We're switching our warehouses from people walking to the shelves to shelves coming to the people, and I want our own mobile robot for it. It drives under a loaded shelf, lifts it, carries it to a picking station and sets it down again. Plan on 1,500 a year. It's a mid-priced product: customers buy whole fleets, so cost matters, but one breakdown blocks an aisle.

The shelves already exist. They're 1,020 mm square on four corner legs, with 920 mm clear between the legs and a flat underside 350 mm off the floor. Loaded, they weigh up to 600 kg, with the centre of mass up to 1.2 m high and 100 mm off centre to any one side. I need the legs at least 25 mm off the floor within 4 s. The robot must turn on the spot under a shelf, either leaving the shelf's heading alone or turning the shelf a quarter in 2.5 s. Speeds are 1.5 m/s empty and 1.2 m/s loaded. It finds its way by codes on the floor, and there's another code under the middle of each shelf. The floor is dry, dusty concrete with joints standing up to 4 mm proud. Keep the robot under 200 kg.

People will be nearby. It has to see them and stop within 1.5 m, with person detection to PL d, and have a stop button at each end. If power fails, the shelf stays up. The covers should take a 300 N shove by hand. I want three hours on a charge, docking by itself, and a battery that one person can swap with the main covers on. The lift should last a million lifts, and a worn drive wheel must come off without stripping the robot.

# The design

**What the shelf fixes**

The shelf leaves a tunnel 920 wide and 350 high. Its legs' inner corners stand 460 × √2 = 650 mm from its centre, and the robot must turn inside that circle. I put the two drive wheels on a line through the lifting axis and steer by their difference in speed. Drive wheels 300 mm behind the middle would swing the nose at about 770 mm, into the legs. With the wheels central, the 724 × 920 body sweeps a radius of 498 mm, contact edges included.

The codes claim the turning axis as well. One camera looks down and one looks up, back to back on a small bridge, so everything above and below them has to be hollow. The pads' tops stand at 320 mm, 30 under the shelf. A stroke of 60 then leaves 30 under the legs.

**Grip beneath 600 kg**

Robot and shelf weigh 770 kg. At 0.6 m/s² and 2% rolling resistance each tyre must push (770 × 0.6 + 151)/2 ≈ 310 N. On dry concrete, at a friction of 0.55, it needs 560 N of load to do so.

Springs could press the wheels down, but they press equally hard when the robot is empty. At the bare 560 N a tyre they would already take two thirds of its 1,670 N weight off the casters, with no reserve of grip under a shelf. I use rockers instead. Each carries a drive wheel at one end and a rear caster at the other, on a pivot 200 mm behind the wheel, so the load itself sets the grip. With a centred shelf a pivot carries 2,120 N. With the caster trailing, 127/327 of that reaches the tyre, and the drive's own weight brings it to about 940 N, which grips with 520 N. The rocker swings 2.5° each way, 8.7 mm at the tyre.

A 750 W servo of 2.4 N m through 20:1 gives 2.4 × 20 × 0.9 = 43 N m, of 31 needed on a 100 mm wheel radius. At 3,000 rpm the wheel could do 1.57 m/s.

The pivots are also the chassis' rear line of support. The 138 kg that rests on them and the front casters balances 600 kg standing 138 × 200/600 = 46 mm behind that line, so about 245 mm behind centre at rest. Accelerating at 0.6 m/s² costs 73 mm of this. While the lift is up, the drivers keep to rated torque, which leaves about 120 mm.

A front caster carries about 1,500 N with a centred shelf. With the load 100 mm forward and a stop at 0.8 m/s² it reaches about 2,700 N, of 2,940 rated.

**Sixty millimetres from a thin lift**

A single central jack would stand where the cameras look. Four corner screws leave the centre free, but each must take about 2.6 kN with an off-centre shelf, and they need four nuts, four thrust bearings and a belt to keep them level. I choose twin scissors driven by one horizontal screw.

The links are 280 mm between end pins and start at 26°. Shelf, deck and plate weigh 6.5 kN together, so the screw pushes 6.5/tan 26° = 13.4 kN at the bottom and 7.6 kN at the top. Starting at 15° would need 24 kN. A third 750 W servo through 20:1 turns a 25 × 10 ball screw. Its driver limits the thrust to 20 kN, which gives 8.7 kN of lift at the lowest point. Its brake has to keep the shelf up without power.

The links are laser-cut from 15 mm S355, then drilled and reamed in one jig so that all four match. A shelf 100 mm to one side bends an outer link to about 40 MPa at its centre bore. It also tries to fold one scissor more than the other. A 50 mm steel bar between the inner links resists that. If it did so alone it would see about 510 N m. Six M10 at each end hold 6 × 37.5 kN × 0.18 × 17 mm ≈ 690 N m by friction. At 0.13 instead of 0.18 they would slip, so the plated links' friction must be measured.

The thrust runs from the bearing bridge into two long ribs and back through the scissors' foot blocks. Ribs and base are welded, then the seats of bridge, blocks and rails are milled in one set-up. Ground spacers under the bridge bring the screw to its nut's height. Four 20 mm posts with graphite-plugged bronze bushes guide the deck sideways.

**A turning plate with a hole in it**

To leave the shelf's heading alone, the plate must turn against the robot. It rides on a crossed roller bearing with a 160 mm bore. A 120-tooth ring gear, a 22-tooth pinion and a 400 W servo with 35:1 give 212 N m and just over 90°/s. A full shelf has an inertia of about 104 kg m², so a quarter turn takes about 1.8 s.

The plate is 12 mm aluminium, 690 across, with four rubber pads. No wire goes onto it. With the lift up, the upper camera still sees 24° each way through the 156 mm ledge. Glass windows keep dust out of the shaft.

**Seeing people, and stopping**

A safety scanner looks out of a slot in the front. A safety controller watches it with the stop buttons, contact edges and wheel encoders. From 1.2 m/s, 0.8 m/s² takes 0.9 m, plus 0.2 m of delay. Empty at 1.5 m/s, it must brake at 1.3 m/s² to stop in the same 1.1 m, and the tyres hold about 1.8.

I left out a rear scanner, wrongly, as the check below shows. The price is that it reverses only to dock, where the rear contact edge has to stop it. At 0.025 m/s, with a cut-off at 0.03, it would by calculation stand within 3.4 mm, of the 3.5 that the edge gives. That margin is too thin, so both must be halved, which the model doesn't have yet: it then reverses at 0.0125 m/s, is cut off at 0.015 and stands within 1.7 mm, which must be tested, and docking takes twice as long.

The 48 V, 36 Ah pack holds 1.73 kWh. I estimate 325 W on average: 190 for rolling, 100 for electronics and the rest for lifts and starts. At 80% discharge that is about four hours. Power for the front runs along the floor on one side of the lift screw and signals on the other, with slack loops to rockers and deck.

**Making and opening it**

At 1,500 a year the end panels, door and lenses earn injection moulds. The hood is nearly as large as the robot, so I pressure-form it from 4 mm ABS and rout it. Brackets are laser-cut and folded. Servos, reducers, casters, rails, screw and bearings are bought.

The chassis is welded, machined and coated first. Then come the floor electrics, the lower lift, the deck with its turntable, and the scissors. The drive units are built on the bench and lowered in, and covers go on last. The hood's 696 mm opening passes over the plate, so four screws free it. A wheel then slides 8 mm off its pilot, lifts clear of its slot and comes out sideways over the skirt, below the plate. The battery comes out through a magnetic rear door after two clamp screws.

**Check against the brief**

- Fit under the shelf: met, with 98 mm each side and 30 above. Turning: met, 498 mm of 650. Both are without the corner scanners asked for below.
- Lifting 600 kg: met, 8.7 kN of 6.5 at the weakest point. Time: met, 3 s of 4. Leg clearance: 30 mm nominal, less sag and pad squash, to be tested.
- Load 100 mm off centre: met for tipping fore and aft, the tightest case being 100 mm rearward of the 120 allowed at rated torque. Sideways, at rest, it is 100 of at least 178. How casters share a sideways offset during braking, and what they bear when a contact edge clamps the brakes, is to be tested. A front caster that takes its full share in a stop at 0.8 m/s² would bear 2,080 + 3,580 × 100/400 ≈ 2,980 N, of 2,940 rated, so stronger ones must be chosen. The lift's rail carriages are the tightest pieces: I estimate 23 kN equivalent of 27.8 static at 120 mm, to be tested.
- Quarter turn: met by calculation, 1.8 s of 2.5. Speeds: met, 1.57 m/s of 1.5 at the motors' rated speed, until 4.5 mm of tyre is worn off.
- Joints of 4 mm: missed from rest, and to be tested when rolling. From rest, loaded front casters would need about 1,500 N, and the tyres grip with 1,040, so stopping points must lie clear of joints. So must the reversing run into the dock: at 0.0125 m/s it has no run-up, and the empty robot's rear casters would need about 340 N, where the tyres grip with 260. A stop for a person can come anywhere, so the robot must then back off under a rear scanner's watch and take the joint rolling; the run-up is to be tested.
- Reading both codes: each camera has its clear view; to be tested on the floor.
- Mass: not shown. The design figure is 170 kg, but my tally of pieces comes nearer 185 of the 200 allowed, so a first robot must be weighed.
- Stopping for people ahead: 1.1 m of 1.5 by calculation, with the grip on dusty concrete to be tested. Seeing people beside or behind the robot, or round a turning shelf: missed, since the one scanner looks forward and its field ends inside the legs during a turn. Two scanners at opposite corners must replace it and watch all round, in a turn beyond the shelf's corners at 510 × √2 = 721 mm. How they stand out far enough to see along the body's sides, yet turn inside the legs' 650 mm, and how they see past the moving legs has to be worked out, and they cost money and room in the end panels. The scanner is rated PL d and the controller PL e; the complete circuit must be validated. Stop button at each end: met, one in each end panel. Shelf stays up without power: open. The load turns the lift motor back with 13.4 kN × 10 mm/(2π × 20) ≈ 1.1 N m, and a brake specified to hold more must be bought.
- Three hours: about four estimated, to be tested. Self-docking: provided for, to be tested. Battery and wheel access: met, with two clamp screws for the 14 kg pack, and four hood screws and eight wheel screws for a wheel.
- A million lifts: the thrust bearing works out at about 1.2 million and the screw at more. Carriages and bushes are to be tested. The chassis bears up to 100 MPa at each lift, too much for some kinds of stitch weld, so the welds' fatigue must be worked out.
- A 300 N shove: the hood posts see about 53 MPa, and yield at about 240. The hood itself, the end panels and the door are to be tested.
- A breakdown in an aisle: missed if the power is dead. The wheel brakes can be freed to push the robot away, but only with power, so they need a hand release.
- Cost: not costed. The bought pieces must first be quoted at 1,500 a year.

**Still blind behind and beside the shelf**

The model that follows has neither the corner scanners, nor the slower reversing, nor the backing off from a joint. The first two hold up its release, because people could be hit or squeezed. So does backing off from a joint, because a loaded robot stuck there blocks the aisle. The model also lacks the stronger front casters, the wheel brakes' hand release and a stated holding torque for the lift's brake, which must be settled before release too.

design.py (build123d, millimetres) builds the pieces and their assembly, and ends with product, the parts list, where each made piece names the folder of its shop programs. Its other words: bodies: what moves as one, the first standing still; joins: how the copies of a body hold; joints: a tree, each at 0 in the pose drawn; stops: copies that meet at the end of a range; loops: pins that close a linkage; couples: gears, screws, belts and cables; rolls: how it runs on the floor; order: each copy with the way it comes from, and how far; show: about six seconds of the product at work; along: threaded on before the wire is fixed; carries: the load of its use; yearly: how many are made in a year; spec: the ratings, loads, sizes and flows of such a product; turn: leaves its place by turning; drives: what moves each axis; tools: tool points with their payload; harnesses: wires and cables with their ends, holds and runs, cut to length. Part 1 of 4:

FILE: design.py
"""Shelf-lifting warehouse robot: two drive wheels on rockers, four casters, a scissor lift and a turning plate.

The origin is on the floor midway between the drive wheels. The front faces -y, so the robot's left is +x.
"""
import functools
import math

from build123d import *


# Outline of the body
HALF_WIDTH = 360
CORNER_R = 202
CORNER_X = HALF_WIDTH - CORNER_R
CORNER_Y = 240
BOW_R = 900
BOW_ANGLE = math.degrees(math.asin(CORNER_X / (BOW_R - CORNER_R)))
BOW_RISE = (BOW_R - CORNER_R) * (1 - math.cos(math.radians(BOW_ANGLE)))
TAIL_Y = CORNER_Y + CORNER_R
WALL_DRAFT = 1
FLOOR_GAP = 25
HEIGHT = 312

# Hood
HOOD_WALL = 4
HEM_Z = 57
BROW_Z = 238
CREASE_R = 8
CHEEK_Y = 287  # where the hood's side ends at its hem
CHEEK_ANGLE = 16
CHEEK_R = 24
# contours of the hood's top: height, half width, half length, fullness
CROWN = [(236, 505, 497, 2.6), (254, 450, 464, 2.3), (270, 424, 433, 2.1), (284, 411, 400, 2), (296, 399, 368, 2), (302, 376, 340, 2), (304, 335, 300, 2)]
WELL_D = 696
DIMPLE_X, DIMPLE_Y, DIMPLE_Z, DIMPLE_D = 266, 308, 274, 50
HOOD_SEAT_Z, HOOD_SEAT_D = 265, 24
HOOD_SCREWS = [(-142, -408), (142, -408), (-186, 392), (186, 392)]
POCKET_DRAFT = 15

# End panels, lamps and door
PANEL_INSET = 2
PANEL_WALL = 3
PANEL_FILLET = PANEL_WALL / 2  # inside corners of the sill and the stop buttons' wells; outside, one wall more
PANEL_Z = 50
SEAM = 1
SLOT_HALF, SLOT_Z, SILL_Y = 180, 196, 435
STOP_X, BUTTON_Z = -224, 146
RECESS_X, RECESS_W, RECESS_H, RECESS_R, RECESS_DEPTH = 251, 122, 68, 16, 6  # under each lamp, for the buttons or the tag
RECESS_INSET = PANEL_INSET + RECESS_DEPTH
STOP_WELL_D, STOP_FLOOR_Y = 48, 400
STOP_HOLE, STOP_NOTCH_W, STOP_NOTCH_OVER = 22.3, 3.2, 24.1  # IEC 60947-5-1 hole of 22, with its notch against turning
BUTTON_ANGLES, BUTTON_HOLE, BUTTON_PAD = (36.5, 45), 16.2, 0.5
TAG_ANGLE, TAG_Z, TAG_W, TAG_H, TAG_T = 29, 141, 44, 36, 1
LAMP_ANGLE, LAMP_Z, LENS_T = 29, 214, 2.5
LAMP_WINDOW = (200, 290, 16)  # from x, to x, height
LENS_POST_PITCH, LENS_POST_DEPTH, LAMP_RISE = 70, 18, 2
BOSS_D, BOSS_PILOT, BOSS_Z = 9, 3.3, (66, 100)
FRONT_BOSSES = [(-288, 370), (-75, 440), (75, 440), (288, 370)]  # x, and how far out the boss ends
REAR_BOSSES = [(-288, 370), (-75, 424), (75, 424), (288, 370)]
DOOR_HALF, DOOR_Z, DOOR_RIM = 177, 117, 11
SCOOP_W, SCOOP_H = 60, 20
SCOOP_DEPTH, SCOOP_LIP = 15, 36
MAGNET_X, MAGNET_RISE, MAGNET_D, MAGNET_T = 165, 42, 10, 3
PORT_W, PORT_H, PORT_Z = 58, 30, 84
SERVICE_X, SERVICE_Z, SERVICE_PITCH, SERVICE_SCREWS = -80, 218, 38, 25  # two D-sub 9 of IEC 60807-3 in the scanner's slot
SERVICE_PLATE, SERVICE_POSTS = (94, 20), 82
SERVICE_FRONT, SERVICE_BACK, SERVICE_WINDOW = (16.3, 7.9), (19.3, 10.7), (20.5, 11.4)  # shell size E and its panel cut-out

# Skirt and contact edges
SKIRT_T, SKIRT_H, SKIRT_INSET = 3, 30, 1
EDGE_DEPTH, EDGE_H, EDGE_END = 7, 28, 71
EDGE_LEAD_X, EDGE_LEAD_Z, EDGE_LEAD_HOLE, EDGE_NIPPLE = -45, 42, 8, 3

# Lifting plate
PLATE_D, PLATE_T, PLATE_OPENING = 690, 12, 224
PLATE_Z = HEIGHT - PLATE_T
PLATE_SCREW_R = 160
PLATE_CHAMFER, PLATE_SCREW_SINK = 1.5, 6
PAD_D, PAD_H, PAD_SINK, PAD_R, PAD_ANGLE = 78, 10, 2, 294, 15
PAD_FLOOR, PAD_SLEEVE_D, PAD_SLEEVE_FLANGE = 3, 8, 0.8

# Welded chassis
BASE_T = 6
BASE_Z = FLOOR_GAP + BASE_T
RIB_W, RIB_H, RIB_X, RIB_Y = 18, 25, 112, 218
RIB_ENDS = (-355, 385)
RIB_Z = BASE_Z + RIB_H
RIB_TOOLING = (-240, -155, 50, 190)  # y of the holes through long ribs and base: pins place the ribs for welding, screws hold the chassis for milling
CROSS_RIB_L = 2 * RIB_X - RIB_W
PIVOT_RIB_L = 216
MIDDLE_RIB_W, MIDDLE_RIB_H, MIDDLE_RIB_Y = 30, 20, 130
MIDDLE_RIB_Z = BASE_Z + MIDDLE_RIB_H
SKIM = 1  # the seats of rails, thrust bridge and foot blocks are milled in one set-up after welding
RIB_SEAT_Z = RIB_Z - SKIM
CASTER_X, CASTER_Y, CASTER_H, CASTER_D, CASTER_TRAIL, CASTER_PLATE = 200, 305, 100, 75, 22, 4
REAR_CASTER_X = 215
CASTER_HOLES = (40, 30)  # the usual 80 x 60 castor pattern
SEAT_D, SEAT_WALL, LID_T = 150, 5, 8
SOCKET_D, SOCKET_H, SOCKET_BORE = 32, 63, 20.03
SOCKET_Z = BASE_Z + SOCKET_H
CAMERA_HOLE, FLOOR_WINDOW_D, TOP_WINDOW_D, WINDOW_T = 70, 80, 150, 3
DOWEL_D, DOWEL_L, DOWEL_TIGHT, DOWEL_SLIP = 8, 20, 7.98, 8.02
DOWEL_SLOT = (10, 8.04)  # for the second dowel of a pair: their pitch may be 1 off

# Drive units
WHEEL_X, WHEEL_R, WHEEL_W, TREAD = 310, 100, 50, 10
RIM_T, HUB_DISH, HUB_T, HUB_PAD_D, HUB_WEB = 7, 15, 12, 66, 8
HUB_PILOT, HUB_PCD = 31.5, 50  # pilot and bolt circle of ISO 9409-1-50, with eight M6
HUB_WINDOW, HUB_WINDOW_R = 24, 58
HUB_X = WHEEL_X - WHEEL_W / 2 + HUB_DISH
MOTOR_TILT = 20
WEB_X, WEB_T = 272, 10
# Each carrier is a rocker between a drive wheel and the caster behind it. With 600 kg a tyre presses with 940 N and grips with 520 N,
# of 310 N needed; a front caster carries 1550 N and a rear one 1360 N. Steps of 5 mm are taken rolling, from 0.15 m/s.
# The rockers' axis is the chassis' rear line of support. A shelf whose centre is 1.2 m high may stand 250 mm rearward at rest,
# 180 mm at the laden 0.6 m/s2, and 120 mm at the rated torque, to which the wheels' drivers keep while the lift is up.
ROCKER_X, ROCKER_Y, ROCKER_Z, ROCK = WEB_X + WEB_T / 2, 200, 82, 2.5
TOES = (-120, -85, 242, 260)  # y of the web's two toes, which end the swing on the base
WEB_NOSE_Z, WEB_TOP_Z, WEB_END_Y = 75, 172, 340
CARRIER_BOSS_D, CARRIER_BOSS_NECK, CARRIER_BOSS_L, ROCKER_PLAY = 35, 32, 84, 0.25
CARRIER_SEAT_X, CARRIER_SEAT_W = 163, 88
AXLE_L, AXLE_THREAD, AXLE_THREAD_L, AXLE_NECK = 100, 16, 22, 4.8  # ISO 7379 shoulder screw of 20
LUG_R, LUG_FOOT, INNER_LUG_T, OUTER_LUG_T = 18, 30, 20, 12
WHEEL_SLOT_X, WHEEL_SLOT = 302, (88, 180)  # a wheel slides off its pilot in it, and lifts out

# Servos (the usual square flanges of 80 and 60) and right-angle reducers
SERVO_750 = dict(frame=80, length=165, pilot=70, pcd=90, screw=5, shaft=19, shaft_l=35, key=6, neck=95)
SERVO_400 = dict(frame=60, length=140, pilot=50, pcd=70, screw=4, shaft=14, shaft_l=30, key=5, neck=75)
SERVO_FLANGE, GLAND_L = 10, 12
WHEEL_GEAR = dict(servo=SERVO_750, d=90, depth=88, axis=48, core=40, ratio=20)
LIFT_GEAR = dict(servo=SERVO_750, d=90, depth=100, axis=55, core=30, ratio=20)
TURN_GEAR = dict(servo=SERVO_400, d=80, depth=85, axis=45, core=26, ratio=35)
WHEEL_GEAR_PCD, LIFT_FLANGE, TURN_GEAR_PCD, TURN_GEAR_PILOT = 109, 10, 66, 50
LIFT_MOTOR_TILT, TURN_MOTOR_HEADING = 30, 192

# Scissor lift
STROKE, OVERRUN = 60, 2
LINK_L, LINK_T, LINK_EYE, LINK_WAIST = 280, 15, 22, 30
PIN_D, PIN_GRIP, PIN_TIP, PIN_PRESS, PIN_PLAY = 20, 24, 2.5, 0.04, 0.04
COLLAR_D, COLLAR_T = 28, 2  # each pin is pressed home against its collar
LINER_D, LINER_L, LINER_FLANGE_D, LINER_FLANGE_T = 23, 16.5, 30, 1.5  # ISO 3547 flanged bush
CLIP_GROOVE_D, CLIP_GROOVE_W, CLIP_T = 19, 1.3, 1.2  # DIN 471
SIDE_PLAY = 0.5  # on each side of a link, for the rolled plate's tolerance of 0.45 (EN 10051)
BLOCK_W, BLOCK_L, BLOCK_H, BLOCK_PIN, BLOCK_SCREW = 25, 68, 48, 29, 22
FOOT_BLOCK_L, FOOT_DOWEL = 92, 36
PIVOT_Y, PIN_Z = 120, RIB_SEAT_Z + BLOCK_PIN
DECK_Z, DECK_T, DECK_X, DECK_Y, DECK_SINK = 235, 15, 181, 214, 7
DECK_TOP = DECK_Z + DECK_T
TOP_PIN_Z = DECK_Z - BLOCK_PIN
LINK_ANGLE = math.degrees(math.asin((TOP_PIN_Z - PIN_Z) / LINK_L))
SLIDE_Y = PIVOT_Y - math.sqrt(LINK_L ** 2 - (TOP_PIN_Z - PIN_Z) ** 2)
SLIDE = PIVOT_Y - math.sqrt(LINK_L ** 2 - (TOP_PIN_Z + STROKE + OVERRUN - PIN_Z) ** 2) - SLIDE_Y
CROSS_Y, CROSS_Z = (PIVOT_Y + SLIDE_Y) / 2, (PIN_Z + TOP_PIN_Z) / 2
LINK_SEAT = COLLAR_T + SIDE_PLAY + LINER_FLANGE_T
JOURNAL = LINK_SEAT + LINK_T + SIDE_PLAY
INNER_FACE = RIB_X + BLOCK_W / 2
OUTER_FACE = INNER_FACE + LINK_SEAT + LINK_T
TORSION_D, TORSION_L, TORSION_ARM = 50, 2 * (INNER_FACE + LINK_SEAT), 80  # the bar between the inner links, and how far ahead of their centre pins it lies
TORSION_SCREW, TORSION_PCD, TORSION_THREAD_L = 10, 34, 26
TORSION_PILOT_D, TORSION_PILOT_L = 10.8, 4
RAIL_X, RAIL_Y, RAIL_L, RAIL_PITCH, RAIL_SEAT = 76, -108, 140, 60, 9
RAIL_W, RAIL_H, CARRIAGE_H, CARRIAGE_HOLES = 20, 17.5, 30, (16, 18)  # ISO 12090 size 20
RAIL_Z, TOP_RAIL_Z = BASE_Z - SKIM, DECK_Z + SKIM
BAR_T, CROSSBAR_HUMP, CROSSBAR_SINK, ACCESS_D, TIE_H, TIE_EAR = 50, 50, 23.2, 10.5, 20, 19
CROSSBAR_H = 2 * (PIN_Z - RAIL_Z - CARRIAGE_H)
TIE_SEAT = TOP_RAIL_Z - CARRIAGE_H - TOP_PIN_Z
SCREW_D, SCREW_LEAD, SCREW_THREAD, SCREW_JOURNAL, SCREW_END_D, SCREW_END_L = 25, 10, 144, 47, 17, 40
NUT_D, NUT_L, NUT_FLANGE_D, NUT_FLANGE_T, NUT_FLATS, NUT_PCD = 40, 85, 62, 12, 48, 51  # DIN 69051 form B
THRUST_D, THRUST_W, THRUST_BORE, THRUST_SHOULDER = 47, 15, 20, 38  # ball screw support bearing 20 x 47 x 15
BRIDGE_Y, BRIDGE_T, BRIDGE_WING, BRIDGE_HUMP, BRIDGE_SCREW, COVER_T = -180, 40, 32, 45, 12, 6
SPACER_T = 1
BRIDGE_FOOT = BLOCK_PIN - SPACER_T
ROD_D = 20
BUSH_D, BUSH_L, BUSH_FLANGE_D, BUSH_FLANGE_T, BUSH_PCD, BUSH_SINK = 32, 42, 54, 8, 43, 5.1  # flanged plain bush of 20, in the sizes of an LMF20
GUIDE_X, GUIDE_Y, GUIDE_D, GUIDE_BORE = 153, 184, 55, 30
GUIDE_SPIGOT_D, GUIDE_SPIGOT_L = 52, 3
GUIDE_RECESS_D, GUIDE_SCREW_HOLE = 53, 6  # each housing floats 0.5 each way under the deck, and is screwed tight where its post puts it
GUIDE_Z = SOCKET_Z + BUSH_FLANGE_T
GUIDE_L = DECK_Z + GUIDE_SPIGOT_L - GUIDE_Z
GUIDE_POST_L, STOP_WASHER_T = SOCKET_H + BUSH_L + STROKE + OVERRUN, 3

# Turntable
SLEW_BORE, SLEW_D, SLEW_W, SLEW_RACE, SLEW_INNER_PCD, SLEW_OUTER_PCD, SLEW_SINK = 160, 295, 35, 227.5, 184, 270, 10.8
SLEW_SEAT_D, SLEW_SEAT_T, SLEW_SEAT_BORE, SLEW_SPIGOT, SLEW_SEAT_PLAY = 216, 3, 142, 5, 0.15
WINDOW_REBATE_D, WINDOW_SEAT = TOP_WINDOW_D + 2, SLEW_SEAT_T + SLEW_SPIGOT - WINDOW_T
SLEW_Z = DECK_TOP + SLEW_SEAT_T
MODULE, RING_TEETH, PINION_TEETH, BACKLASH, FACE_W = 3, 120, 22, 0.15, 25
RING_RECESS, RING_RELIEF_D, LEDGE_D, LEDGE_T, LEDGE_RISE, PLATE_THREAD_L = 15, 240, 156, 6, 2, 20
ZERO_R, ZERO_HOLE, ZERO_DEPTH = 162, 20, 12
ZERO_THREAD, ZERO_PITCH, ZERO_L, ZERO_NUT_H = 12, 1, 50, 4  # M12 barrel of IEC 60947-5-2
ZERO_GAP = 1.5  # set by its thread; the switch is assured to 3.2
RING_Z = SLEW_Z + SLEW_W - RING_RECESS
RING_H = PLATE_Z - RING_Z
PINION_Y = -MODULE * (RING_TEETH + PINION_TEETH) / 2
PINION_Z, PINION_HUB_D, PINION_HUB_L, PINION_BORE, PINION_SINK, PINION_KEY = DECK_TOP + 5, 40, 17, 20, 8, 6
PINION_L = PINION_HUB_L + FACE_W
GUARD_HALF, GUARD_H, GUARD_REACH, GUARD_FOOT = 42, 46, 30, 64
FIT = 0.04  # comes off a spigot
EDGE_BREAK = 0.3  # on cut edges that a hand meets

# Sheet metal, battery and electrics
THIN, THICK, THICK_BEND = 2, 3, 3.5
CLINCH = {4: (5.4, 7.9), 5: (6.4, 8.7)}  # self-clinching nuts: hole, body
CAMERA_Z, CAMERA_LEG, CAMERA_FOOT, CAMERA_BRIDGE_W = 140, 64, 90, 70
CAMERA_W, CAMERA_L, CAMERA_FLANGE = 40, 28, 3
CAMERA_HOLES, LIGHT_HOLES = [(24.5, 12), (-24.5, -12)], [(15, 15), (-15, -15)]
FRAME_Y, FRAME_HALF, FRAME_FOOT, FRAME_TOP = -365, 130, 32, 237
SCANNER_W, SCANNER_H, SCANNER_HOLES = 80, 57, [(30, 40), (-30, 40)]
SCANNER_Z = SLOT_Z - PANEL_WALL - SEAM - SCANNER_H
SPEAKER_Z, SPEAKER_HOLES = 92, [(31, 0), (-31, 0)]
AERIAL_X, AERIAL_Z = 108, 80
GROMMETS, GROMMET_HOLE = [(-68, 88), (-24, 56), (28, 116), (-104, 150)], 12  # for scanner, contact edge, speaker and service sockets
TRAY_Z, TRAY_Y, TRAY_HALF, TRAY_TOP, TRAY_EAR, TRAY_POSTS = RIB_Z + 50, 222, 157.5, 228, 180, (250, 370)  # its sides guide the pack within 0.5
TRAY_WALL_Z, TRAY_RELIEF = 200, 8
RUNNER_W, RUNNER_T, RUNNER_ENDS, RUNNER_RAMP, RUNNER_SINK, RUNNER_SLEEVE_D = 20, 10, (231, 435), (12, 4), 4, 7  # the ramp starts just under the door's sill
RUNNER_Y, RUNNER_L = sum(RUNNER_ENDS) / 2, RUNNER_ENDS[1] - RUNNER_ENDS[0]
FUSE_WINDOW, FUSE_WINDOW_Y = (144, 88), 304
BATTERY_W, BATTERY_L, BATTERY_H = 310, 194, 110
BATTERY_Z = TRAY_Z + THIN + RUNNER_T
DOCK_Z, DOCK_W, DOCK_H, DOCK_SCREW, DOCK_BACK, DOCK_FLANGE = 170, 48, 20, 32, 18, 4
DOCK_FLOAT, DOCK_LEAD_IN, DOCK_SLEEVE_D, DOCK_SLEEVE_L = 1, 2.5, 6, 5.2
CLAMP_PAD_T, CLAMP_SQUEEZE, CLAMP_PADS = 3, 0.5, (-135, -115, 115, 135)
CLAMP_Y, CLAMP_T, CLAMP_SCREW = TRAY_Y + THIN + BATTERY_L + CLAMP_PAD_T - CLAMP_SQUEEZE, THICK, 170
PORT_BRACKET_Y, PORT_SCREW, PORT_BACK = 408, 37, 14
BRACKET_W, BRACKET_FOOT, BRACKET_SCREW = 30, 25, 16
HOOD_WALL_SPREAD = 0.15  # of the formed sheet
HOOD_POST_D, HOOD_POST_L = 15, HOOD_SEAT_Z - HOOD_WALL - HOOD_WALL_SPREAD - BASE_Z
BOARD_T, STANDOFF, LONG_STANDOFF = 1.6, 10, 30
POWER_BOARD, CONTROL_BOARD, FRONT_BOARD, LAMP_BOARD, LIGHT_BOARD = (190, 146), (136, 92), (170, 100), (84, 30), (60, 60)
BOARD_MARGIN, LIGHT_HOLE = 5, 24
BRANCHES = [(1, 28), (-1, 28), (1, -40)]  # side and y of the power board's fuses for the wheels and the front
FUSES = {**{f"F{k}": (side * 56, y) for k, (side, y) in enumerate(BRANCHES, 1)}, "F4": (0, 22), "F9": (-61, -24)}  # F4: charge port, F9: braking resistor
TRUNK_PLUG_X, SCANNER_PLUG_X = 42, 67  # on the front board
TERMINALS = {"J1": (18, -38), "J2": (-38, -38), "J17": (0, -38), "J18": (36, -38)}  # battery plus, from and to the contactors, battery minus
TERMINAL_W, TERMINAL_H, TERMINAL_PIN = 10, 7, 1.13
BOARD_SUPPORTS = [(-19, -43), (27, -50), (14, 22)]  # the power board is screwed down beside its terminals and fuses too
SENSOR_L, SENSOR_W, SENSOR_H, SENSOR_SINK, SENSOR_HOLES = 30, 18, 18, 3.5, [(5, 14), (-5, 14)]
MOUNT_H, STOP_DEPTH, BUTTON_DEPTH = 7, 47, 26
CONTACTORS, CONTACTOR_D, CONTACTOR_H, CONTACTOR_POLE, CONTACTOR_FOOT = [(-62, 177), (-2, 177)], 40, 58, 9, 24
BUSBAR_PITCH = CONTACTORS[1][0] - CONTACTORS[0][0] - 2 * CONTACTOR_POLE
RESISTOR_L, RESISTOR_W, RESISTOR_H, RESISTOR_FOOT, RESISTOR_HOLES = 65.5, 47.5, 26, 3.5, (17.5, 18.5)
DIN_W, DIN_H, DIN_T, DIN_L, DIN_PITCH = 35, 7.5, 1, 45, 25  # top-hat rail of EN 60715
SAFETY_X, SAFETY_W, SAFETY_L, SAFETY_H = 75, 45, 100, 115

UP = (Align.CENTER, Align.CENTER, Align.MIN)
DOWN = (Align.CENTER, Align.CENTER, Align.MAX)
STEEL, PLATE_STEEL, ALLOY_STEEL, ALUMINIUM = "mild steel S235", "structural steel S355", "alloy steel 42CrMo4", "aluminium 6061-T6"
SIDES = (1, -1)
QUARTERS = [(1, -1), (-1, -1), (1, 1), (-1, 1)]
CLEAR = {3: 3.4, 4: 4.5, 5: 5.5, 6: 6.6, 8: 9, 10: 11}  # ISO 273, medium
PITCH = {3: 0.5, 4: 0.7, 5: 0.8, 6: 1, 8: 1.25, 10: 1.5}


def sin(degrees):
    return math.sin(math.radians(degrees))


def cos(degrees):
    return math.cos(math.radians(degrees))


def tan(degrees):
    return math.tan(math.radians(degrees))


def circle_of(radius, count, start=0):
    return [(radius * cos(start + 360 * k / count), radius * sin(start + 360 * k / count)) for k in range(count)]


def corners(x, y):
    return [(sx * x, sy * y) for sx, sy in QUARTERS]


# ---------------------------------------------------------------- skin

def lean(z):
    """How far the walls have leaned in at that height."""
    return (z - HEM_Z) * tan(WALL_DRAFT)


def corner_point(angle, inset, sx=1, sy=-1, z=0):
    """A point of a corner's arc; the angle runs from the end (0) to the side (90)."""
    r = CORNER_R - inset
    return Vector(sx * (CORNER_X + r * sin(angle)), sy * (CORNER_Y + r * cos(angle)), z)


def on_corner(angle, z, sx=1, inset=PANEL_INSET):
    """The upright plane that touches a front corner: z outward, y up."""
    return Plane(corner_point(angle, inset + lean(z), sx, -1, z), x_dir=(cos(angle), sx * sin(angle), 0), z_dir=(sx * sin(angle), -cos(angle), 0))


def end_edges(inset, sy, z=0, bowed=True, reach=90):
    """One end of the outline: corner, bow or flat, corner."""
    start = BOW_ANGLE if bowed else 0
    arcs = [Edge.make_three_point_arc(*(corner_point(a, inset, sx, sy, z) for a in (reach, 45, start)[::-sx])) for sx in (-1, 1)]
    a, b = (corner_point(start, inset, sx, sy, z) for sx in (-1, 1))
    middle = Edge.make_three_point_arc(a, (0, sy * (TAIL_Y + BOW_RISE - inset), z), b) if bowed else Edge.make_line(a, b)
    return [arcs[0], middle, arcs[1]]


def outline(inset, z=0):
    """Flat sides, a bowed front and a flat rear."""
    sides = [Edge.make_line(corner_point(90, inset, sx, -1, z), corner_point(90, inset, sx, 1, z)) for sx in SIDES]
    return Wire(end_edges(inset, -1, z) + sides + end_edges(inset, 1, z, bowed=False))


@functools.cache
def walls(inset):
    """All that lies inside the body's leaning walls."""
    return Solid.make_loft([outline(inset + lean(z), z) for z in (0, HEIGHT + 20)], ruled=True)


def crown(inset):
    """All that lies under the hood's top."""
    wires = []
    for k, (z, a, b, n) in enumerate(CROWN):
        below, above = CROWN[max(k - 1, 0)], CROWN[min(k + 1, len(CROWN) - 1)]
        a, b = (half - inset * math.tan(math.atan2(above[0] - below[0], below[i] - above[i]) / 2) for i, half in ((1, a), (2, b)))
        radii = [(t, (abs(cos(t) / a) ** n + abs(sin(t) / b) ** n) ** (-1 / n)) for t in range(90, 450, 15)]
        wires.append(Wire([Edge.make_spline([Vector(r * cos(t), r * sin(t), z - inset) for t, r in radii], periodic=True, parameters=list(range(len(radii) + 1)))]))
    return Solid.make_loft(wires)


def pocket(d, grow):
    """A round, flat-bottomed dent in the hood, its floor at z = 0. Grown, it is the dent's back, where the sheet stays a little thicker."""
    r = d / 2 + 0.87 * grow
    with BuildPart() as dent:
        with Locations((0, 0, -grow)):
            Cone(r, r + 45 * tan(POCKET_DRAFT), 45, align=UP)
        fillet(dent.edges().sort_by(Axis.Z)[0], 7 + 0.92 * grow)
    return dent.part


@functools.cache
def hood_body(inset):
    """The hood as formed, before trimming; with an inset, the room inside it."""
    with BuildPart() as body:
        add(walls(inset))
        with BuildPart(mode=Mode.SUBTRACT):
            with Locations((0, 0, BROW_Z + 2 - inset)):
                Box(1200, 1200, 200, align=UP)
            add(crown(inset), mode=Mode.SUBTRACT)
        top = body.faces().filter_by(GeomType.BSPLINE)[0]
        fillet([e for e in top.edges() if e.bounding_box().max.Z < CROWN[-1][0] - inset - 0.05], CREASE_R - inset)
        with Locations([(x, y, DIMPLE_Z) for x, y in corners(DIMPLE_X, DIMPLE_Y)]):
            add(pocket(DIMPLE_D, inset), mode=Mode.SUBTRACT)
        with Locations([(x, y, HOOD_SEAT_Z) for x, y in HOOD_SCREWS]):
            add(pocket(HOOD_SEAT_D, inset), mode=Mode.SUBTRACT)
    return body.part


def cheek_y(z):
    return CHEEK_Y + (z - HEM_Z) * tan(CHEEK_ANGLE)


@functools.cache
def end_opening(sy, gap=0):
    """What is trimmed from one end of the hood; less a gap, the room of that end's panel."""
    top, shift = BROW_Z - gap, gap / cos(CHEEK_ANGLE)
    with BuildPart() as opening:
        with BuildSketch(Plane.YZ) as side:
            Polygon(*[(sy * y, z) for y, z in ((cheek_y(0) + shift, 0), (520, 0), (520, top), (cheek_y(top) + shift, top))][::sy], align=None)
            fillet(min(side.vertices().group_by(Axis.Y)[-1], key=lambda v: abs(v.X)), CHEEK_R - gap)
        extrude(amount=HALF_WIDTH + 20, both=True)
    return opening.part


def make_hood():
    with BuildPart() as hood:
        add(hood_body(0))
        split(bisect_by=Plane.XY.offset(HEM_Z))
        add(hood_body(HOOD_WALL), mode=Mode.SUBTRACT)
        for sy in SIDES:
            add(end_opening(sy), mode=Mode.SUBTRACT)
        with Locations((0, 0, BROW_Z)):
            Cylinder(WELL_D / 2, 100, align=UP, mode=Mode.SUBTRACT)
        with Locations([(x, y, HOOD_SEAT_Z) for x, y in HOOD_SCREWS]):
            Cylinder(CLEAR[6] / 2, 4 * HOOD_WALL, mode=Mode.SUBTRACT)
    return hood.part


def end_walls(inset, rear):
    """The walls, turned so that the end in question faces -y, as its panel is drawn."""
    return walls(inset).rotate(Axis.Z, 180) if rear else walls(inset)


def stop_well(grow):
    """The flat seat of a stop button, whose head stands clear of the recess for the fingers; grown by the wall, its outside."""
    r = STOP_WELL_D / 2 + grow
    with BuildPart() as well:
        with Locations(Plane((STOP_X, grow - STOP_FLOOR_Y, BUTTON_Z), z_dir=(0, -1, 0))):
            Cone(r - 1, r + 0.5, 70, align=UP)
        fillet(well.edges().sort_by(Axis.Y)[-1], PANEL_FILLET + grow)
    return well.part


def recesses(grow, rear):
    """The shallow recesses in a panel's corners; grown by the wall, their backs."""
    with BuildPart() as dents:
        with BuildSketch(Plane.XZ.offset(STOP_FLOOR_Y + 50)):
            with Locations([(s * RECESS_X, BUTTON_Z) for s in SIDES]):
                RectangleRounded(RECESS_W + 2 * grow + 3, RECESS_H + 2 * grow + 3, RECESS_R + grow)
        extrude(amount=-110, taper=2)
        add(end_walls(RECESS_INSET + grow, rear), mode=Mode.SUBTRACT)
    return dents.part


def boss_pair(x, y):
    """Two screw bosses and the rib between them."""
    with BuildPart() as bosses:
        with BuildSketch(Plane.XY.offset(BOSS_Z[0])):
            Polygon((x + 0.7, -y), (x - 0.7, -y), (x - 1, -y - 30), (x + 1, -y - 30), align=None)
        extrude(amount=BOSS_Z[1] - BOSS_Z[0])
        with Locations(*[Plane((x, -y, z), z_dir=(0, -1, 0)) for z in BOSS_Z]):
            Cone(BOSS_D / 2 - 0.4, BOSS_D / 2, 30, align=UP)
            Cone(BOSS_PILOT / 2 + 0.05, BOSS_PILOT / 2 - 0.25, 30, align=UP, mode=Mode.SUBTRACT)
    return bosses.part


def end_panel(rear):
    """What both panels have: the wall, lamp windows, recesses, the stop button's seat and the bosses."""
    x0, x1, window_h = LAMP_WINDOW
    with BuildPart() as panel:
        add(end_walls(PANEL_INSET, rear))
        add(end_opening(-1, SEAM), mode=Mode.INTERSECT)
        split(bisect_by=Plane.XY.offset(PANEL_Z))
        with BuildPart(mode=Mode.SUBTRACT) as room:
            add(end_walls(PANEL_INSET + PANEL_WALL, rear))
            add(recesses(PANEL_WALL, rear), mode=Mode.SUBTRACT)
            add(stop_well(PANEL_WALL), mode=Mode.SUBTRACT)
            fillet(room.edges(Select.NEW), PANEL_FILLET)
            for x, y in REAR_BOSSES if rear else FRONT_BOSSES:
                add(boss_pair(x, y), mode=Mode.SUBTRACT)
        add(recesses(0, rear), mode=Mode.SUBTRACT)
        add(stop_well(0), mode=Mode.SUBTRACT)
        fillet(panel.edges(Select.NEW), PANEL_FILLET + PANEL_WALL)
        with BuildSketch(Plane.XZ):
            with Locations((STOP_X, BUTTON_Z)):
                Circle(STOP_HOLE / 2)
                Rectangle(STOP_NOTCH_W, STOP_NOTCH_OVER - STOP_HOLE / 2, align=(Align.CENTER, Align.MIN))
            with Locations([(s * (x0 + x1) / 2, LAMP_Z + LAMP_RISE) for s in SIDES]):
                RectangleRounded(x1 - x0, window_h, 4)
        extrude(amount=500, mode=Mode.SUBTRACT)
    return panel.part


BUTTON_SEATS = [on_corner(angle, BUTTON_Z, -1, RECESS_INSET) for angle in BUTTON_ANGLES]


def front_moulding():
    with BuildPart() as panel:
        add(end_panel(False))
        with BuildPart():  # sill of the scanner's slot
            with BuildSketch(Plane.YZ):
                Polygon((-SILL_Y, SLOT_Z), (-465, SLOT_Z + 0.3), (-465, SLOT_Z - PANEL_WALL), (-SILL_Y, SLOT_Z - PANEL_WALL + 0.4), align=None)
            extrude(amount=SLOT_HALF - 20, both=True)
            add(walls(PANEL_INSET + 1), mode=Mode.INTERSECT)
        fillet(panel.edges(Select.NEW).sort_by(Axis.Z)[0], PANEL_FILLET)
        with BuildSketch(Plane.XZ):
            with Locations((0, SLOT_Z + 0.5)):
                RectangleRounded(2 * SLOT_HALF, 100, 12, align=(Align.CENTER, Align.MIN))
        extrude(amount=500, mode=Mode.SUBTRACT)
        for seat in BUTTON_SEATS:  # flat, for the buttons and their nuts
            with Locations(seat.offset(BUTTON_PAD)):
                Cone(14, 10, 2, align=DOWN)
            with Locations(seat.offset(-PANEL_WALL - 2 * BUTTON_PAD)):
                Cone(11.5, 15.5, 2, align=UP)
    return panel.part


def make_front_panel():
    with BuildPart() as panel:
        add(front_moulding())
        with Locations(BUTTON_SEATS):
            Cylinder(BUTTON_HOLE / 2, 14, mode=Mode.SUBTRACT)
    return panel.part


def make_rear_panel():
    with BuildPart() as panel:
        add(end_panel(True))
        with BuildSketch(Plane.XZ):
            with Locations((0, DOOR_Z - SEAM / 2)):
                RectangleRounded(2 * DOOR_HALF, 200, 4 + SEAM / 2, align=(Align.CENTER, Align.MIN))
            with Locations((0, PORT_Z)):
                RectangleRounded(PORT_W + 2 * SEAM, PORT_H + 2 * SEAM, 12 + SEAM)
        extrude(amount=500, mode=Mode.SUBTRACT)
    return panel.part


@functools.cache
def make_left_lens():
    """Frosted lens of a corner lamp: straight above, full below, drawn out toward the side."""
    seen = on_corner(LAMP_ANGLE, LAMP_Z).location.inverse()
    with BuildPart() as lens:
        with BuildSketch() as eye:
            with BuildLine():
                Polyline((-54, -15), (-79, 16), (66, 16), (77, -2))
                ThreePointArc((77, -2), (0, -16), (-54, -15))
            make_face()
            fillet(eye.vertices(), 6)
        extrude(amount=30, both=True)
        add(seen * walls(PANEL_INSET - LENS_T), mode=Mode.INTERSECT)
        with BuildPart(mode=Mode.SUBTRACT):
            add(seen * walls(PANEL_INSET))
            with Locations([(s * LENS_POST_PITCH / 2, LAMP_RISE, -LENS_POST_DEPTH) for s in SIDES]):  # posts for the lamp board
                Cone(3, 3.3, 25, align=UP, mode=Mode.SUBTRACT)
                Cone(1.25, 1.11, 14.5, align=UP)
            with Locations([(x, y + LAMP_RISE, -4) for x, y in corners(20, LAMP_WINDOW[2] / 2 - 1.3)]):  # pegs that locate it in the window
                Cone(1, 1.2, 6, align=UP, mode=Mode.SUBTRACT)
    return lens.part


def make_right_lens():
    with BuildPart() as lens:
        add(make_left_lens())
        mirror(about=Plane.YZ, mode=Mode.REPLACE)
    return lens.part


TAG_R = CORNER_R - RECESS_INSET - lean(TAG_Z)


def make_tag():
    """The white plate on each end, curved to the corner about the z axis."""
    r = TAG_R
    with BuildPart() as tag:
        with BuildSketch(Plane.XZ.rotated((0, 0, -math.degrees(TAG_W / r) / 2))):
            with Locations((r + TAG_T / 2, 0)):
                Rectangle(TAG_T, TAG_H)
        revolve(axis=Axis.Z, revolution_arc=math.degrees(TAG_W / r))
    return tag.part


DOOR_W, DOOR_H = 2 * DOOR_HALF - SEAM, BROW_Z - SEAM - DOOR_Z
DOOR_MID = DOOR_Z + DOOR_H / 2
DOOR_Y = TAIL_Y - PANEL_INSET - lean(DOOR_Z)
SCOOP_R = (SCOOP_W ** 2 / 4 + SCOOP_H ** 2) / (2 * SCOOP_H)
SCOOP_Y = DOOR_H / 2 + SCOOP_R - SCOOP_H


def scoop(grow):
    """The finger scoop in the door's upper edge; grown by the wall, its back."""
    return Solid.make_cone(SCOOP_R - 4 + grow * 0.7, SCOOP_R + 0.5 + grow, SCOOP_DEPTH + 2 + grow, Plane((0, SCOOP_Y, -SCOOP_DEPTH - grow)))


def make_battery_door():
    """Its outer face lies on z = 0. A boss in each corner stands on the tray's ears, and its magnet holds it there."""
    reach = DOOR_Y - CLAMP_Y
    with BuildPart() as door:
        with BuildSketch() as face:
            RectangleRounded(DOOR_W, DOOR_H, 4)
        extrude(amount=-DOOR_RIM, taper=1)
        with BuildPart(mode=Mode.SUBTRACT):
            with BuildSketch(Plane.XY.offset(-PANEL_WALL)):
                RectangleRounded(DOOR_W - 5, DOOR_H - 5, 2)
            extrude(amount=-DOOR_RIM, taper=-1)
            fillet(edges().group_by(Axis.Z)[-1], 1)
        with BuildPart():
            extrude(face.sketch, amount=-SCOOP_DEPTH - PANEL_WALL, taper=1)
            add(scoop(PANEL_WALL), mode=Mode.INTERSECT)
            with BuildPart(mode=Mode.SUBTRACT):  # the scoop is open below, so that two fingers hook behind the door's face
                with BuildSketch(Plane.XY.offset(-PANEL_WALL)):
                    Rectangle(SCOOP_LIP, DOOR_H - SCOOP_H / 2)
                extrude(amount=-SCOOP_DEPTH - 1, taper=-2)
                with Locations((0, SCOOP_Y, -SCOOP_DEPTH)):
                    Cone(SCOOP_R - 4.3, SCOOP_R - 4, PANEL_WALL + 1, align=DOWN, mode=Mode.SUBTRACT)
        add(scoop(0), mode=Mode.SUBTRACT)
        with Locations([(x, y, -reach) for x, y in corners(MAGNET_X, MAGNET_RISE)]):
            Cone(MAGNET_D / 2 + 1.3, MAGNET_D / 2 + 1.5, reach - PANEL_WALL, align=UP)
            Cone(MAGNET_D / 2 - 0.7, MAGNET_D / 2 - 0.9, reach - PANEL_WALL, align=UP, mode=Mode.SUBTRACT)
            Cylinder(MAGNET_D / 2 + 0.05, MAGNET_T, align=UP, mode=Mode.SUBTRACT)
    return door.part


def edge_nipple(rear):
    """The end of the rubber nipple that takes a contact edge's lead through the skirt."""
    inside = TAIL_Y - SKIRT_INSET if rear else TAIL_Y + BOW_RISE - BOW_R + math.sqrt((BOW_R - SKIRT_INSET) ** 2 - EDGE_LEAD_X ** 2)
    return EDGE_LEAD_X, EDGE_NIPPLE - inside, EDGE_LEAD_Z


def contact_edge(rear):
    """A rubber switching edge, bought made to length with its lead, and bent round the skirt."""
    path = Wire(end_edges(SKIRT_INSET - SKIRT_T, -1, FLOOR_GAP + SKIRT_H / 2, not rear, EDGE_END))
    start = Plane(corner_point(EDGE_END, SKIRT_INSET - SKIRT_T, -1, -1, FLOOR_GAP + SKIRT_H / 2), x_dir=(-sin(EDGE_END), -cos(EDGE_END), 0), z_dir=(cos(EDGE_END), -sin(EDGE_END), 0))
    with BuildPart() as edge:
        with BuildSketch(start) as section:
            Rectangle(EDGE_DEPTH, EDGE_H, align=(Align.MIN, Align.CENTER))
            fillet(section.vertices().group_by(Axis.X)[-1], EDGE_DEPTH - 1)
        sweep(path=path)
        with Locations(Plane(edge_nipple(rear), z_dir=(0, -1, 0))):
            Cylinder(EDGE_LEAD_HOLE / 2 - 0.2, EDGE_NIPPLE + SKIRT_T + 1, align=UP)
    return edge.part


def make_front_edge():
    return contact_edge(False)


def make_rear_edge():
    return contact_edge(True)


def skirt(rear):
    with BuildPart() as strip:
        with BuildSketch(Plane.XY.offset(FLOOR_GAP)):
            add(Face(outline(SKIRT_INSET - SKIRT_T)), rotation=180 * rear)
            add(Face(outline(SKIRT_INSET)), rotation=180 * rear, mode=Mode.SUBTRACT)
        extrude(amount=SKIRT_H, dir=(0, 0, 1))
        split(bisect_by=Plane.XZ.offset(SEAM / 2))
        with Locations(Plane((EDGE_LEAD_X, 0, EDGE_LEAD_Z), z_dir=(0, -1, 0))):  # for the contact edge's lead
            Cylinder(EDGE_LEAD_HOLE / 2, 500, align=UP, mode=Mode.SUBTRACT)
    return strip.part


def make_front_skirt():
    return skirt(False)


def make_rear_skirt():
    return skirt(True)


def make_plate():
    with BuildPart() as plate:
        Cylinder(PLATE_D / 2, PLATE_T, align=UP)
        Cylinder(PLATE_OPENING / 2, PLATE_T, align=UP, mode=Mode.SUBTRACT)
        chamfer(plate.edges().filter_by(GeomType.CIRCLE).group_by(Axis.Z)[-1], PLATE_CHAMFER)
        chamfer(plate.edges().filter_by(GeomType.CIRCLE).group_by(Axis.Z)[0], EDGE_BREAK)
        with Locations((0, 0, PLATE_T)):
            with PolarLocations(PLATE_SCREW_R, 4, 45):
                CounterBoreHole(CLEAR[10] / 2, 10, PLATE_SCREW_SINK)
            with PolarLocations(PAD_R, 4, PAD_ANGLE):
                CounterBoreHole(3, PAD_D / 2 + 0.25, PAD_SINK)
        chamfer([e for e in plate.edges().filter_by(GeomType.CIRCLE).group_by(Axis.Z)[-1] if e.radius < PAD_D], EDGE_BREAK)
    return plate.part


def make_pad():
    with BuildPart() as pad:
        with BuildSketch(Plane.XZ) as section:
            Polygon((0, 0), (PAD_D / 2, 0), (PAD_D / 2, PAD_SINK + 2), (PAD_D / 2 - 9, PAD_H), (0, PAD_H), align=None)
            fillet(section.vertices().group_by(Axis.Y)[-1].sort_by(Axis.X)[-1], 12)
        revolve(axis=Axis.Z)
        with Locations((0, 0, PAD_H)):
            CounterBoreHole(PAD_SLEEVE_D / 2, 6.5, PAD_H - PAD_FLOOR)
    return pad.part


# ---------------------------------------------------------------- hole patterns

def facing(origin, z_dir, x_dir=(1, 0, 0)):
    return Plane(origin, x_dir, z_dir).location


GUIDES = corners(GUIDE_X, GUIDE_Y)
CASTERS = corners(CASTER_X, CASTER_Y)[:2] + corners(REAR_CASTER_X, CASTER_Y)[2:]
BUSH_HOLES = circle_of(BUSH_PCD / 2, 4, 45)
RAIL_HOLES = [(s * RAIL_X, RAIL_Y + k * RAIL_PITCH) for s in SIDES for k in (-1, 0, 1)]
CARRIAGE_SCREWS = [(s * RAIL_X + x, y) for s in SIDES for x, y in corners(*CARRIAGE_HOLES)]
TOOLING_HOLES = [(s * RIB_X, y) for s in SIDES for y in RIB_TOOLING]
RIB_DOWELS = [BRIDGE_Y - BRIDGE_T / 2, PIVOT_Y - FOOT_DOWEL, PIVOT_Y + FOOT_DOWEL]
NUT_HOLES = [(NUT_PCD / 2 * cos(a), NUT_PCD / 2 * sin(a)) for a in (0, 45, 135, 180, 225, 315)]
LIFT_GEAR_HOLES, COVER_HOLES = corners(48, 16), corners(28, 12)
TURN_GEAR_HOLES = [(x, PINION_Y + y) for x, y in circle_of(TURN_GEAR_PCD / 2, 4, TURN_MOTOR_HEADING + 45)]
GUARD_HOLES = [(s * (GUARD_FOOT - 8), PINION_Y + GUARD_REACH / 2) for s in SIDES]
SLEW_HOLES = circle_of(SLEW_INNER_PCD / 2, 12, 15)
CAMERA_FEET = corners(CAMERA_FOOT - 9, 22)
FRAME_FEET = [(x, FRAME_Y - FRAME_FOOT + 10) for x in (-92, -54, 54, 92)]
CONTACTOR_FEET = [(x, y + s * CONTACTOR_FOOT) for x, y in CONTACTORS for s in SIDES]
PORT_FEET = [(s * 18, PORT_BRACKET_Y + 19) for s in SIDES]
REAR = Rot(0, 0, 180)
ENDS = [Location(), REAR]
BRACKETS = [end * Pos(x, -y, BASE_Z) for end, bosses in zip(ENDS, (FRONT_BOSSES, REAR_BOSSES)) for x, y in bosses]
POWER_AT = Pos(0, 307, BASE_Z + STANDOFF)
CONTROL_AT = Pos(-30, 108, BASE_Z + LONG_STANDOFF)
RESISTOR_AT = Pos(-192, 118, BASE_Z) * Rot(0, 0, 90)
FRONT_AT = facing((0, FRAME_Y + STANDOFF, 186), (0, 1, 0), (-1, 0, 0))
SERVICE_AT = facing((SERVICE_X, FRAME_Y - THICK - LONG_STANDOFF, SERVICE_Z), (0, -1, 0))
SERVICE_SOCKETS, SERVICE_FEET, JACK_POSTS, DIN_HOLES = ([(s * pitch / 2, 0) for s in SIDES] for pitch in (SERVICE_PITCH, SERVICE_POSTS, SERVICE_SCREWS, DIN_PITCH))
LIFT_SENSORS = [Pos(-22, SLIDE_Y, BASE_Z), Pos(22, SLIDE_Y + SLIDE, BASE_Z)]
RIB_MOUNT_X = 45
FLOOR_MOUNTS = [(50, 40), (44, -45), (42, -170), (48, -300), (-48, -290), (-42, -170), (-48, -25)]
REAR_MOUNTS = [(150, 412), (-150, 412)]
FRAME_MOUNTS = [(-150, 220), (150, 220), (-160, 178), (160, 178)]
DECK_MOUNT = (-170, -70)
TRAY_MOUNT = (352, 166)


def spots(place, points):
    return [(place * Pos(*p)).position for p in points]


def plan(points):
    return [(p.X, p.Y) for p in points]


def board_holes(size):
    return corners(size[0] / 2 - BOARD_MARGIN, size[1] / 2 - BOARD_MARGIN)


def bent_section(points, t, r=None):
    """The section of a bent sheet: one face runs through the points, the metal lies to their left, and bends have the inner radius r."""
    r = r or t
    near = [Vector(p) for p in points]
    ways = [(b - a).normalized() for a, b in zip(near, near[1:])]
    lefts = [Vector(-w.Y, w.X) for w in ways]
    far = [p + (a + b) * (t / (1 + a.dot(b))) for p, a, b in zip(near, [lefts[0], *lefts], [*lefts, lefts[-1]])]
    with BuildSketch() as section:
        Polygon(*near, *far[::-1], align=None)
        for k in range(1, len(near) - 1):
            turns_left = ways[k - 1].cross(ways[k]).Z > 0
            for point, outside in ((near[k], turns_left), (far[k], not turns_left)):
                fillet(section.vertices().sort_by_distance(point)[0], r + t * outside)
    return section.sketch


def turned(profile):
    """A piece revolved about z from its half section, given as (diameter, z)."""
    with BuildPart() as piece:
        with BuildSketch(Plane.XZ):
            Polygon(*[(d / 2, z) for d, z in profile], align=None)
        revolve(axis=Axis.Z)
    return piece.part


def blind(d, depth):
    """What a drill of 118 degrees takes out below z = 0."""
    return turned([(0, 0), (d, 0), (d, -depth), (0, -depth - d / 2 * tan(31))])


# ---------------------------------------------------------------- chassis

def base_blank():
    tapped = {3: plan(spots(POWER_AT, board_holes(POWER_BOARD) + BOARD_SUPPORTS) + spots(CONTROL_AT, board_holes(CONTROL_BOARD)) + [p for at in LIFT_SENSORS for p in spots(at, SENSOR_HOLES)])
              + FLOOR_MOUNTS + REAR_MOUNTS,
              4: CAMERA_FEET + CONTACTOR_FEET + plan(spots(RESISTOR_AT, corners(*RESISTOR_HOLES))),
              5: RAIL_HOLES + FRAME_FEET + PORT_FEET + plan(p for at in BRACKETS for p in spots(at, [(0, BRACKET_SCREW)]))}
    with BuildPart() as base:
        with BuildSketch():
            add(Face(outline(SKIRT_INSET)))
            with Locations([(s * WHEEL_SLOT_X, 0) for s in SIDES]):
                RectangleRounded(*WHEEL_SLOT, 10, mode=Mode.SUBTRACT)
            for d, points in {**tapped, SEAT_D - 2 * SEAT_WALL: CASTERS, CAMERA_HOLE: [(0, 0)], CLEAR[8]: GUIDES, CLEAR[6]: HOOD_SCREWS + TOOLING_HOLES}.items():
                with Locations(points):
                    Circle(d / 2, mode=Mode.SUBTRACT)
        extrude(amount=BASE_T, dir=(0, 0, 1))
    return base.part


def rail_seats(z):
    """Each rail is pushed against its seat's outer wall before it is screwed tight."""
    with BuildSketch(Plane.XY.offset(z)) as seats:
        with Locations([(s * (RAIL_X - 3), RAIL_Y) for s in SIDES]):
            RectangleRounded(RAIL_W + 6, RAIL_L + 18, 8)
    return seats.sketch


def make_base():
    with BuildPart() as base:
        add(base_blank())
        chamfer([e for face in base.faces().filter_by(Axis.Z) for wire in face.wires() if wire.length > CAMERA_HOLE for e in wire.edges()], EDGE_BREAK)  # all but the screw holes
        extrude(rail_seats(BASE_T), amount=-SKIM, mode=Mode.SUBTRACT)
    return base.part


RIB_SEATS = [(PIVOT_Y, FOOT_BLOCK_L + 4, BLOCK_SCREW), (BRIDGE_Y - BRIDGE_T / 2, BRIDGE_T + 4, BRIDGE_SCREW)]  # middle, length, half pitch of the screws

def make_long_rib():
    with BuildPart() as rib:
        with Locations((0, sum(RIB_ENDS) / 2)):
            Box(RIB_W, RIB_ENDS[1] - RIB_ENDS[0], RIB_H, align=UP)
        for y, length, pitch in RIB_SEATS:
            with Locations((0, y, RIB_H)):
                Box(RIB_W, length, SKIM, align=DOWN, mode=Mode.SUBTRACT)
                with GridLocations(0, 2 * pitch, 1, 2):
                    Hole(4)
        with Locations([(0, y, RIB_H - SKIM) for y in RIB_DOWELS]):
            add(blind(DOWEL_TIGHT, DOWEL_L / 2), mode=Mode.SUBTRACT)
        with Locations([(0, y, RIB_H) for y in TRAY_POSTS]):
            Hole(2.5)
        with Locations([(0, y, RIB_H) for y in RIB_TOOLING]):
            Hole(CLEAR[6] / 2)
    return rib.part


def make_cross_rib():
    with BuildPart() as rib:
        Box(CROSS_RIB_L, RIB_W, RIB_H, align=UP)
    return rib.part


def make_pivot_rib():
    """With the rear cross rib it makes a beam from rocker to rocker; with a centred shelf no part of the welded chassis bears over 100 MPa."""
    with BuildPart() as rib:
        Box(PIVOT_RIB_L, RIB_W, RIB_H, align=UP)
    return rib.part


def make_middle_rib():
    """It ties the long ribs together under the lift's foot blocks."""
    with BuildPart() as rib:
        Box(CROSS_RIB_L, MIDDLE_RIB_W, MIDDLE_RIB_H, align=UP)
        with Locations([(SAFETY_X + x, y) for x, y in DIN_HOLES]):
            Hole(2)
        with Locations((RIB_MOUNT_X, 0, MIDDLE_RIB_H)):
            Hole(1.5, 8)
    return rib.part


def lug(thickness, hole):
    """It stands on the base and on the pivot rib behind it; the rocker's axis is z."""
    foot = BASE_Z - ROCKER_Z
    touch = math.degrees(math.atan2(foot, LUG_FOOT) + math.acos(LUG_R / math.hypot(foot, LUG_FOOT)))
    x, y = LUG_R * cos(touch), LUG_R * sin(touch)
    with BuildPart() as plate:
        with BuildSketch():
            with BuildLine():
                Polyline((-x, y), (-LUG_FOOT, foot), (LUG_FOOT, foot), (x, y))
                ThreePointArc((x, y), (0, LUG_R), (-x, y))
            make_face()
            with Locations((RIB_Y - RIB_W / 2 - 0.5 - ROCKER_Y, foot)):
                Rectangle(LUG_FOOT, RIB_H, align=Align.MIN, mode=Mode.SUBTRACT)
        extrude(amount=thickness)
        Hole(hole / 2)
    return plate.part


def make_inner_lug():
    return lug(INNER_LUG_T, AXLE_THREAD)


def make_outer_lug():
    return lug(OUTER_LUG_T, SOCKET_BORE)


def ring(outside, bore, length):
    with BuildPart() as piece:
        Cylinder(outside / 2, length, align=UP)
        Hole(bore / 2)
    return piece.part


def make_caster_seat():
    return ring(SEAT_D, SEAT_D - 2 * SEAT_WALL, CASTER_H - BASE_Z)


def make_caster_lid():
    with BuildPart() as lid:
        Cylinder(SEAT_D / 2 - 2, LID_T, align=UP)
        Hole(12)
        with Locations(corners(*CASTER_HOLES)):
            Hole(4)
    return lid.part


def make_post_socket():
    return turned([(SOCKET_BORE, 0), (SOCKET_D, 0), (SOCKET_D, SOCKET_H), (SOCKET_BORE + 1.6, SOCKET_H), (SOCKET_BORE, SOCKET_H - 0.8)])


def post(d, length, thread):
    """A round bar, chamfered and tapped at both ends."""
    with BuildPart() as bar:
        Cylinder(d / 2, length, align=UP)
        chamfer(bar.edges().filter_by(GeomType.CIRCLE), 0.8)
        with Locations(Pos(0, 0, length), Rot(180, 0, 0)):
            Hole(thread / 2, 2.5 * thread)
    return bar.part


def make_guide_post():
    return post(ROD_D, GUIDE_POST_L, 8)


def make_hood_post():
    return post(HOOD_POST_D, HOOD_POST_L, 6)


def make_caster_plate():
    with BuildPart() as plate:
        with BuildSketch():
            RectangleRounded(100, 82, 10)
            with Locations(corners(*CASTER_HOLES)):
                Circle(CLEAR[8] / 2, mode=Mode.SUBTRACT)
        extrude(amount=-CASTER_PLATE)
        Cylinder(33, 10, align=DOWN)
        Cylinder(12, 17, align=DOWN)
    return plate.part


def make_caster_fork():
    axle = (CASTER_TRAIL, CASTER_D / 2 - CASTER_H)
    with BuildPart() as fork:
        with Locations((0, 0, -10.1)):
            Cylinder(35, 11, align=DOWN)
            Cylinder(12.05, 7, align=DOWN, mode=Mode.SUBTRACT)
        with BuildSketch(Plane.YZ):
            Polygon((-26, -20), (axle[0] - 11, axle[1] - 8), (axle[0] + 13, axle[1]), (32, -20), align=None)
            with Locations(axle):
                Circle(14)
        extrude(amount=6, both=True)
        with Locations((0, *axle)):
            Cylinder(6, 56, rotation=(0, 90, 0))
    return fork.part


def make_caster_wheel():
    with BuildPart() as wheel:
        Cylinder(CASTER_D / 2, 23, align=UP)
        fillet(wheel.edges().filter_by(GeomType.CIRCLE), 3)
        with Locations((0, 0, 23)):
            CounterBoreHole(6.05, 27, 3)
    return wheel.part


# ---------------------------------------------------------------- servos and reducers

def servo_holes(servo):
    return circle_of(servo["pcd"] / 2, 4, 45)


def servo_case(servo):
    """Flange on z = 0; behind it the stator, the spring brake, and the cap with encoder and driver."""
    frame, length = servo["frame"], servo["length"]
    with BuildPart() as case:
        with BuildSketch():
            RectangleRounded(frame, frame, 5)
            with Locations(servo_holes(servo)):
                Circle(CLEAR[servo["screw"]] / 2, mode=Mode.SUBTRACT)
        extrude(amount=-SERVO_FLANGE)
        for start, end, width in ((SERVO_FLANGE, length - 75, frame), (length - 75, length - 40, frame - 4), (length - 40, length, frame)):
            with BuildSketch(Plane.XY.offset(-start)):
                Rectangle(width, width)
                with Locations(corners(frame / 2, frame / 2)):
                    RectangleRounded(0.36 * frame, 0.36 * frame, 5, mode=Mode.SUBTRACT)
            extrude(amount=start - end)
        Cylinder(servo["pilot"] / 2 - FIT / 2, 3, align=UP)
        with Locations((0, 0, 3)):
            Hole(servo["shaft"] / 2 + 0.05, 63.1)
        with BuildSketch(Plane.XY.offset(-length)):
            RegularPolygon(11, 6)
        extrude(amount=-GLAND_L)
    return case.part


def servo_shaft(servo):
    with BuildPart() as shaft:
        with Locations((0, 0, servo["shaft_l"])):
            Cylinder(servo["shaft"] / 2, servo["shaft_l"] + 60, align=DOWN)
            with Locations((servo["shaft"] / 2, 0, -2)):
                Box(4, servo["key"], 20, align=DOWN)
    return shaft.part


def make_servo_750():
    return servo_case(SERVO_750)


def make_servo_750_shaft():
    return servo_shaft(SERVO_750)


HOME_SOCKET = facing((0, -SERVO_400["frame"] / 2, 26 - SERVO_400["length"]), (0, -1, 0))


def make_servo_400():
    with BuildPart() as case:
        add(servo_case(SERVO_400))
        with Locations(HOME_SOCKET):  # M8 socket of the zero switch
            Cylinder(4, 6, align=UP)
    return case.part


def make_servo_400_shaft():
    return servo_shaft(SERVO_400)


def motor_seat(gear):
    """Where a reducer takes its servo."""
    return facing((gear["servo"]["neck"], 0, -gear["axis"]), (-1, 0, 0), (0, 0, 1))


def reducer_housing(gear, front, thread=0, holes=()):
    """Seat on z = 0, output along +z, input neck along +x. front: (diameter, z) round the output side."""
    servo, core, floor = gear["servo"], gear["core"] + 0.1, 14.9 - gear["depth"]
    with BuildPart() as housing:
        add(turned([(0, -gear["depth"]), (gear["d"] - 10, -gear["depth"]), (gear["d"], 5 - gear["depth"]), *front, (core, front[-1][1]), (core, floor), (0, floor)]))
        with BuildSketch(Plane(motor_seat(gear))):
            RectangleRounded(servo["frame"], servo["frame"], 5)
            with Locations(servo_holes(servo)):
                Circle(servo["screw"] / 2, mode=Mode.SUBTRACT)
        extrude(amount=12)
        with Locations(motor_seat(gear)):
            Cylinder(servo["frame"] / 2 - 4, servo["neck"] - core / 2 - 2, align=UP)
            Cylinder(servo["pilot"] / 2, 4, align=UP, mode=Mode.SUBTRACT)
            Cylinder(servo["shaft"] / 2 + 5.05, servo["neck"], align=UP, mode=Mode.SUBTRACT)
        for hole in holes:
            with Locations(hole):
                Cylinder(thread / 2, 14, align=DOWN, mode=Mode.SUBTRACT)
    return housing.part


def reducer_input(gear):
    """The keyed input sleeve, in its servo's coordinates."""
    servo = gear["servo"]
    with BuildPart() as sleeve:
        with Locations((0, 0, 5)):
            Cylinder(servo["shaft"] / 2 + 5, servo["neck"] - gear["core"] / 2 - 5.5, align=UP)
        Cylinder(servo["shaft"] / 2, servo["shaft_l"], align=UP, mode=Mode.SUBTRACT)
        with Locations((servo["shaft"] / 2, 0)):
            Box(4.4, servo["key"], servo["shaft_l"], align=UP, mode=Mode.SUBTRACT)
    return sleeve.part


def make_wheel_reducer():
    d = WHEEL_GEAR["d"]
    return reducer_housing(WHEEL_GEAR, [(d, -8), (118, -8), (118, 0), (d - FIT, 0), (d - FIT, 10), (d - 12, 16)], 5, circle_of(WHEEL_GEAR_PCD / 2, 8))


def make_wheel_reducer_input():
    return reducer_input(WHEEL_GEAR)


def make_wheel_reducer_output():
    core, foot, face = WHEEL_GEAR["core"], 15 - WHEEL_GEAR["depth"], HUB_X - WEB_X
    with BuildPart() as output:
        add(turned([(0, foot), (core, foot), (core, 16.1), (63, 16.1), (63, face), (HUB_PILOT - FIT, face), (HUB_PILOT - FIT, face + 5), (HUB_PILOT - 2, face + 6), (0, face + 6)]))
        with Locations([(x, y, face) for x, y in circle_of(HUB_PCD / 2, 8)]):
            Hole(3, 10)
    return output.part


def make_lift_reducer():
    with BuildPart() as housing:
        add(reducer_housing(LIFT_GEAR, [(LIFT_GEAR["d"], -LIFT_FLANGE)]))
        with BuildSketch(Plane.XY.rotated((0, 0, LIFT_MOTOR_TILT))):
            RectangleRounded(2 * LIFT_GEAR_HOLES[0][0] + 16, 56, 8)
            Circle(LIFT_GEAR["d"] / 2)
            Circle(20, mode=Mode.SUBTRACT)
            with Locations(LIFT_GEAR_HOLES):
                Circle(3, mode=Mode.SUBTRACT)
        extrude(amount=-LIFT_FLANGE)
    return housing.part


def make_lift_reducer_input():
    return reducer_input(LIFT_GEAR)
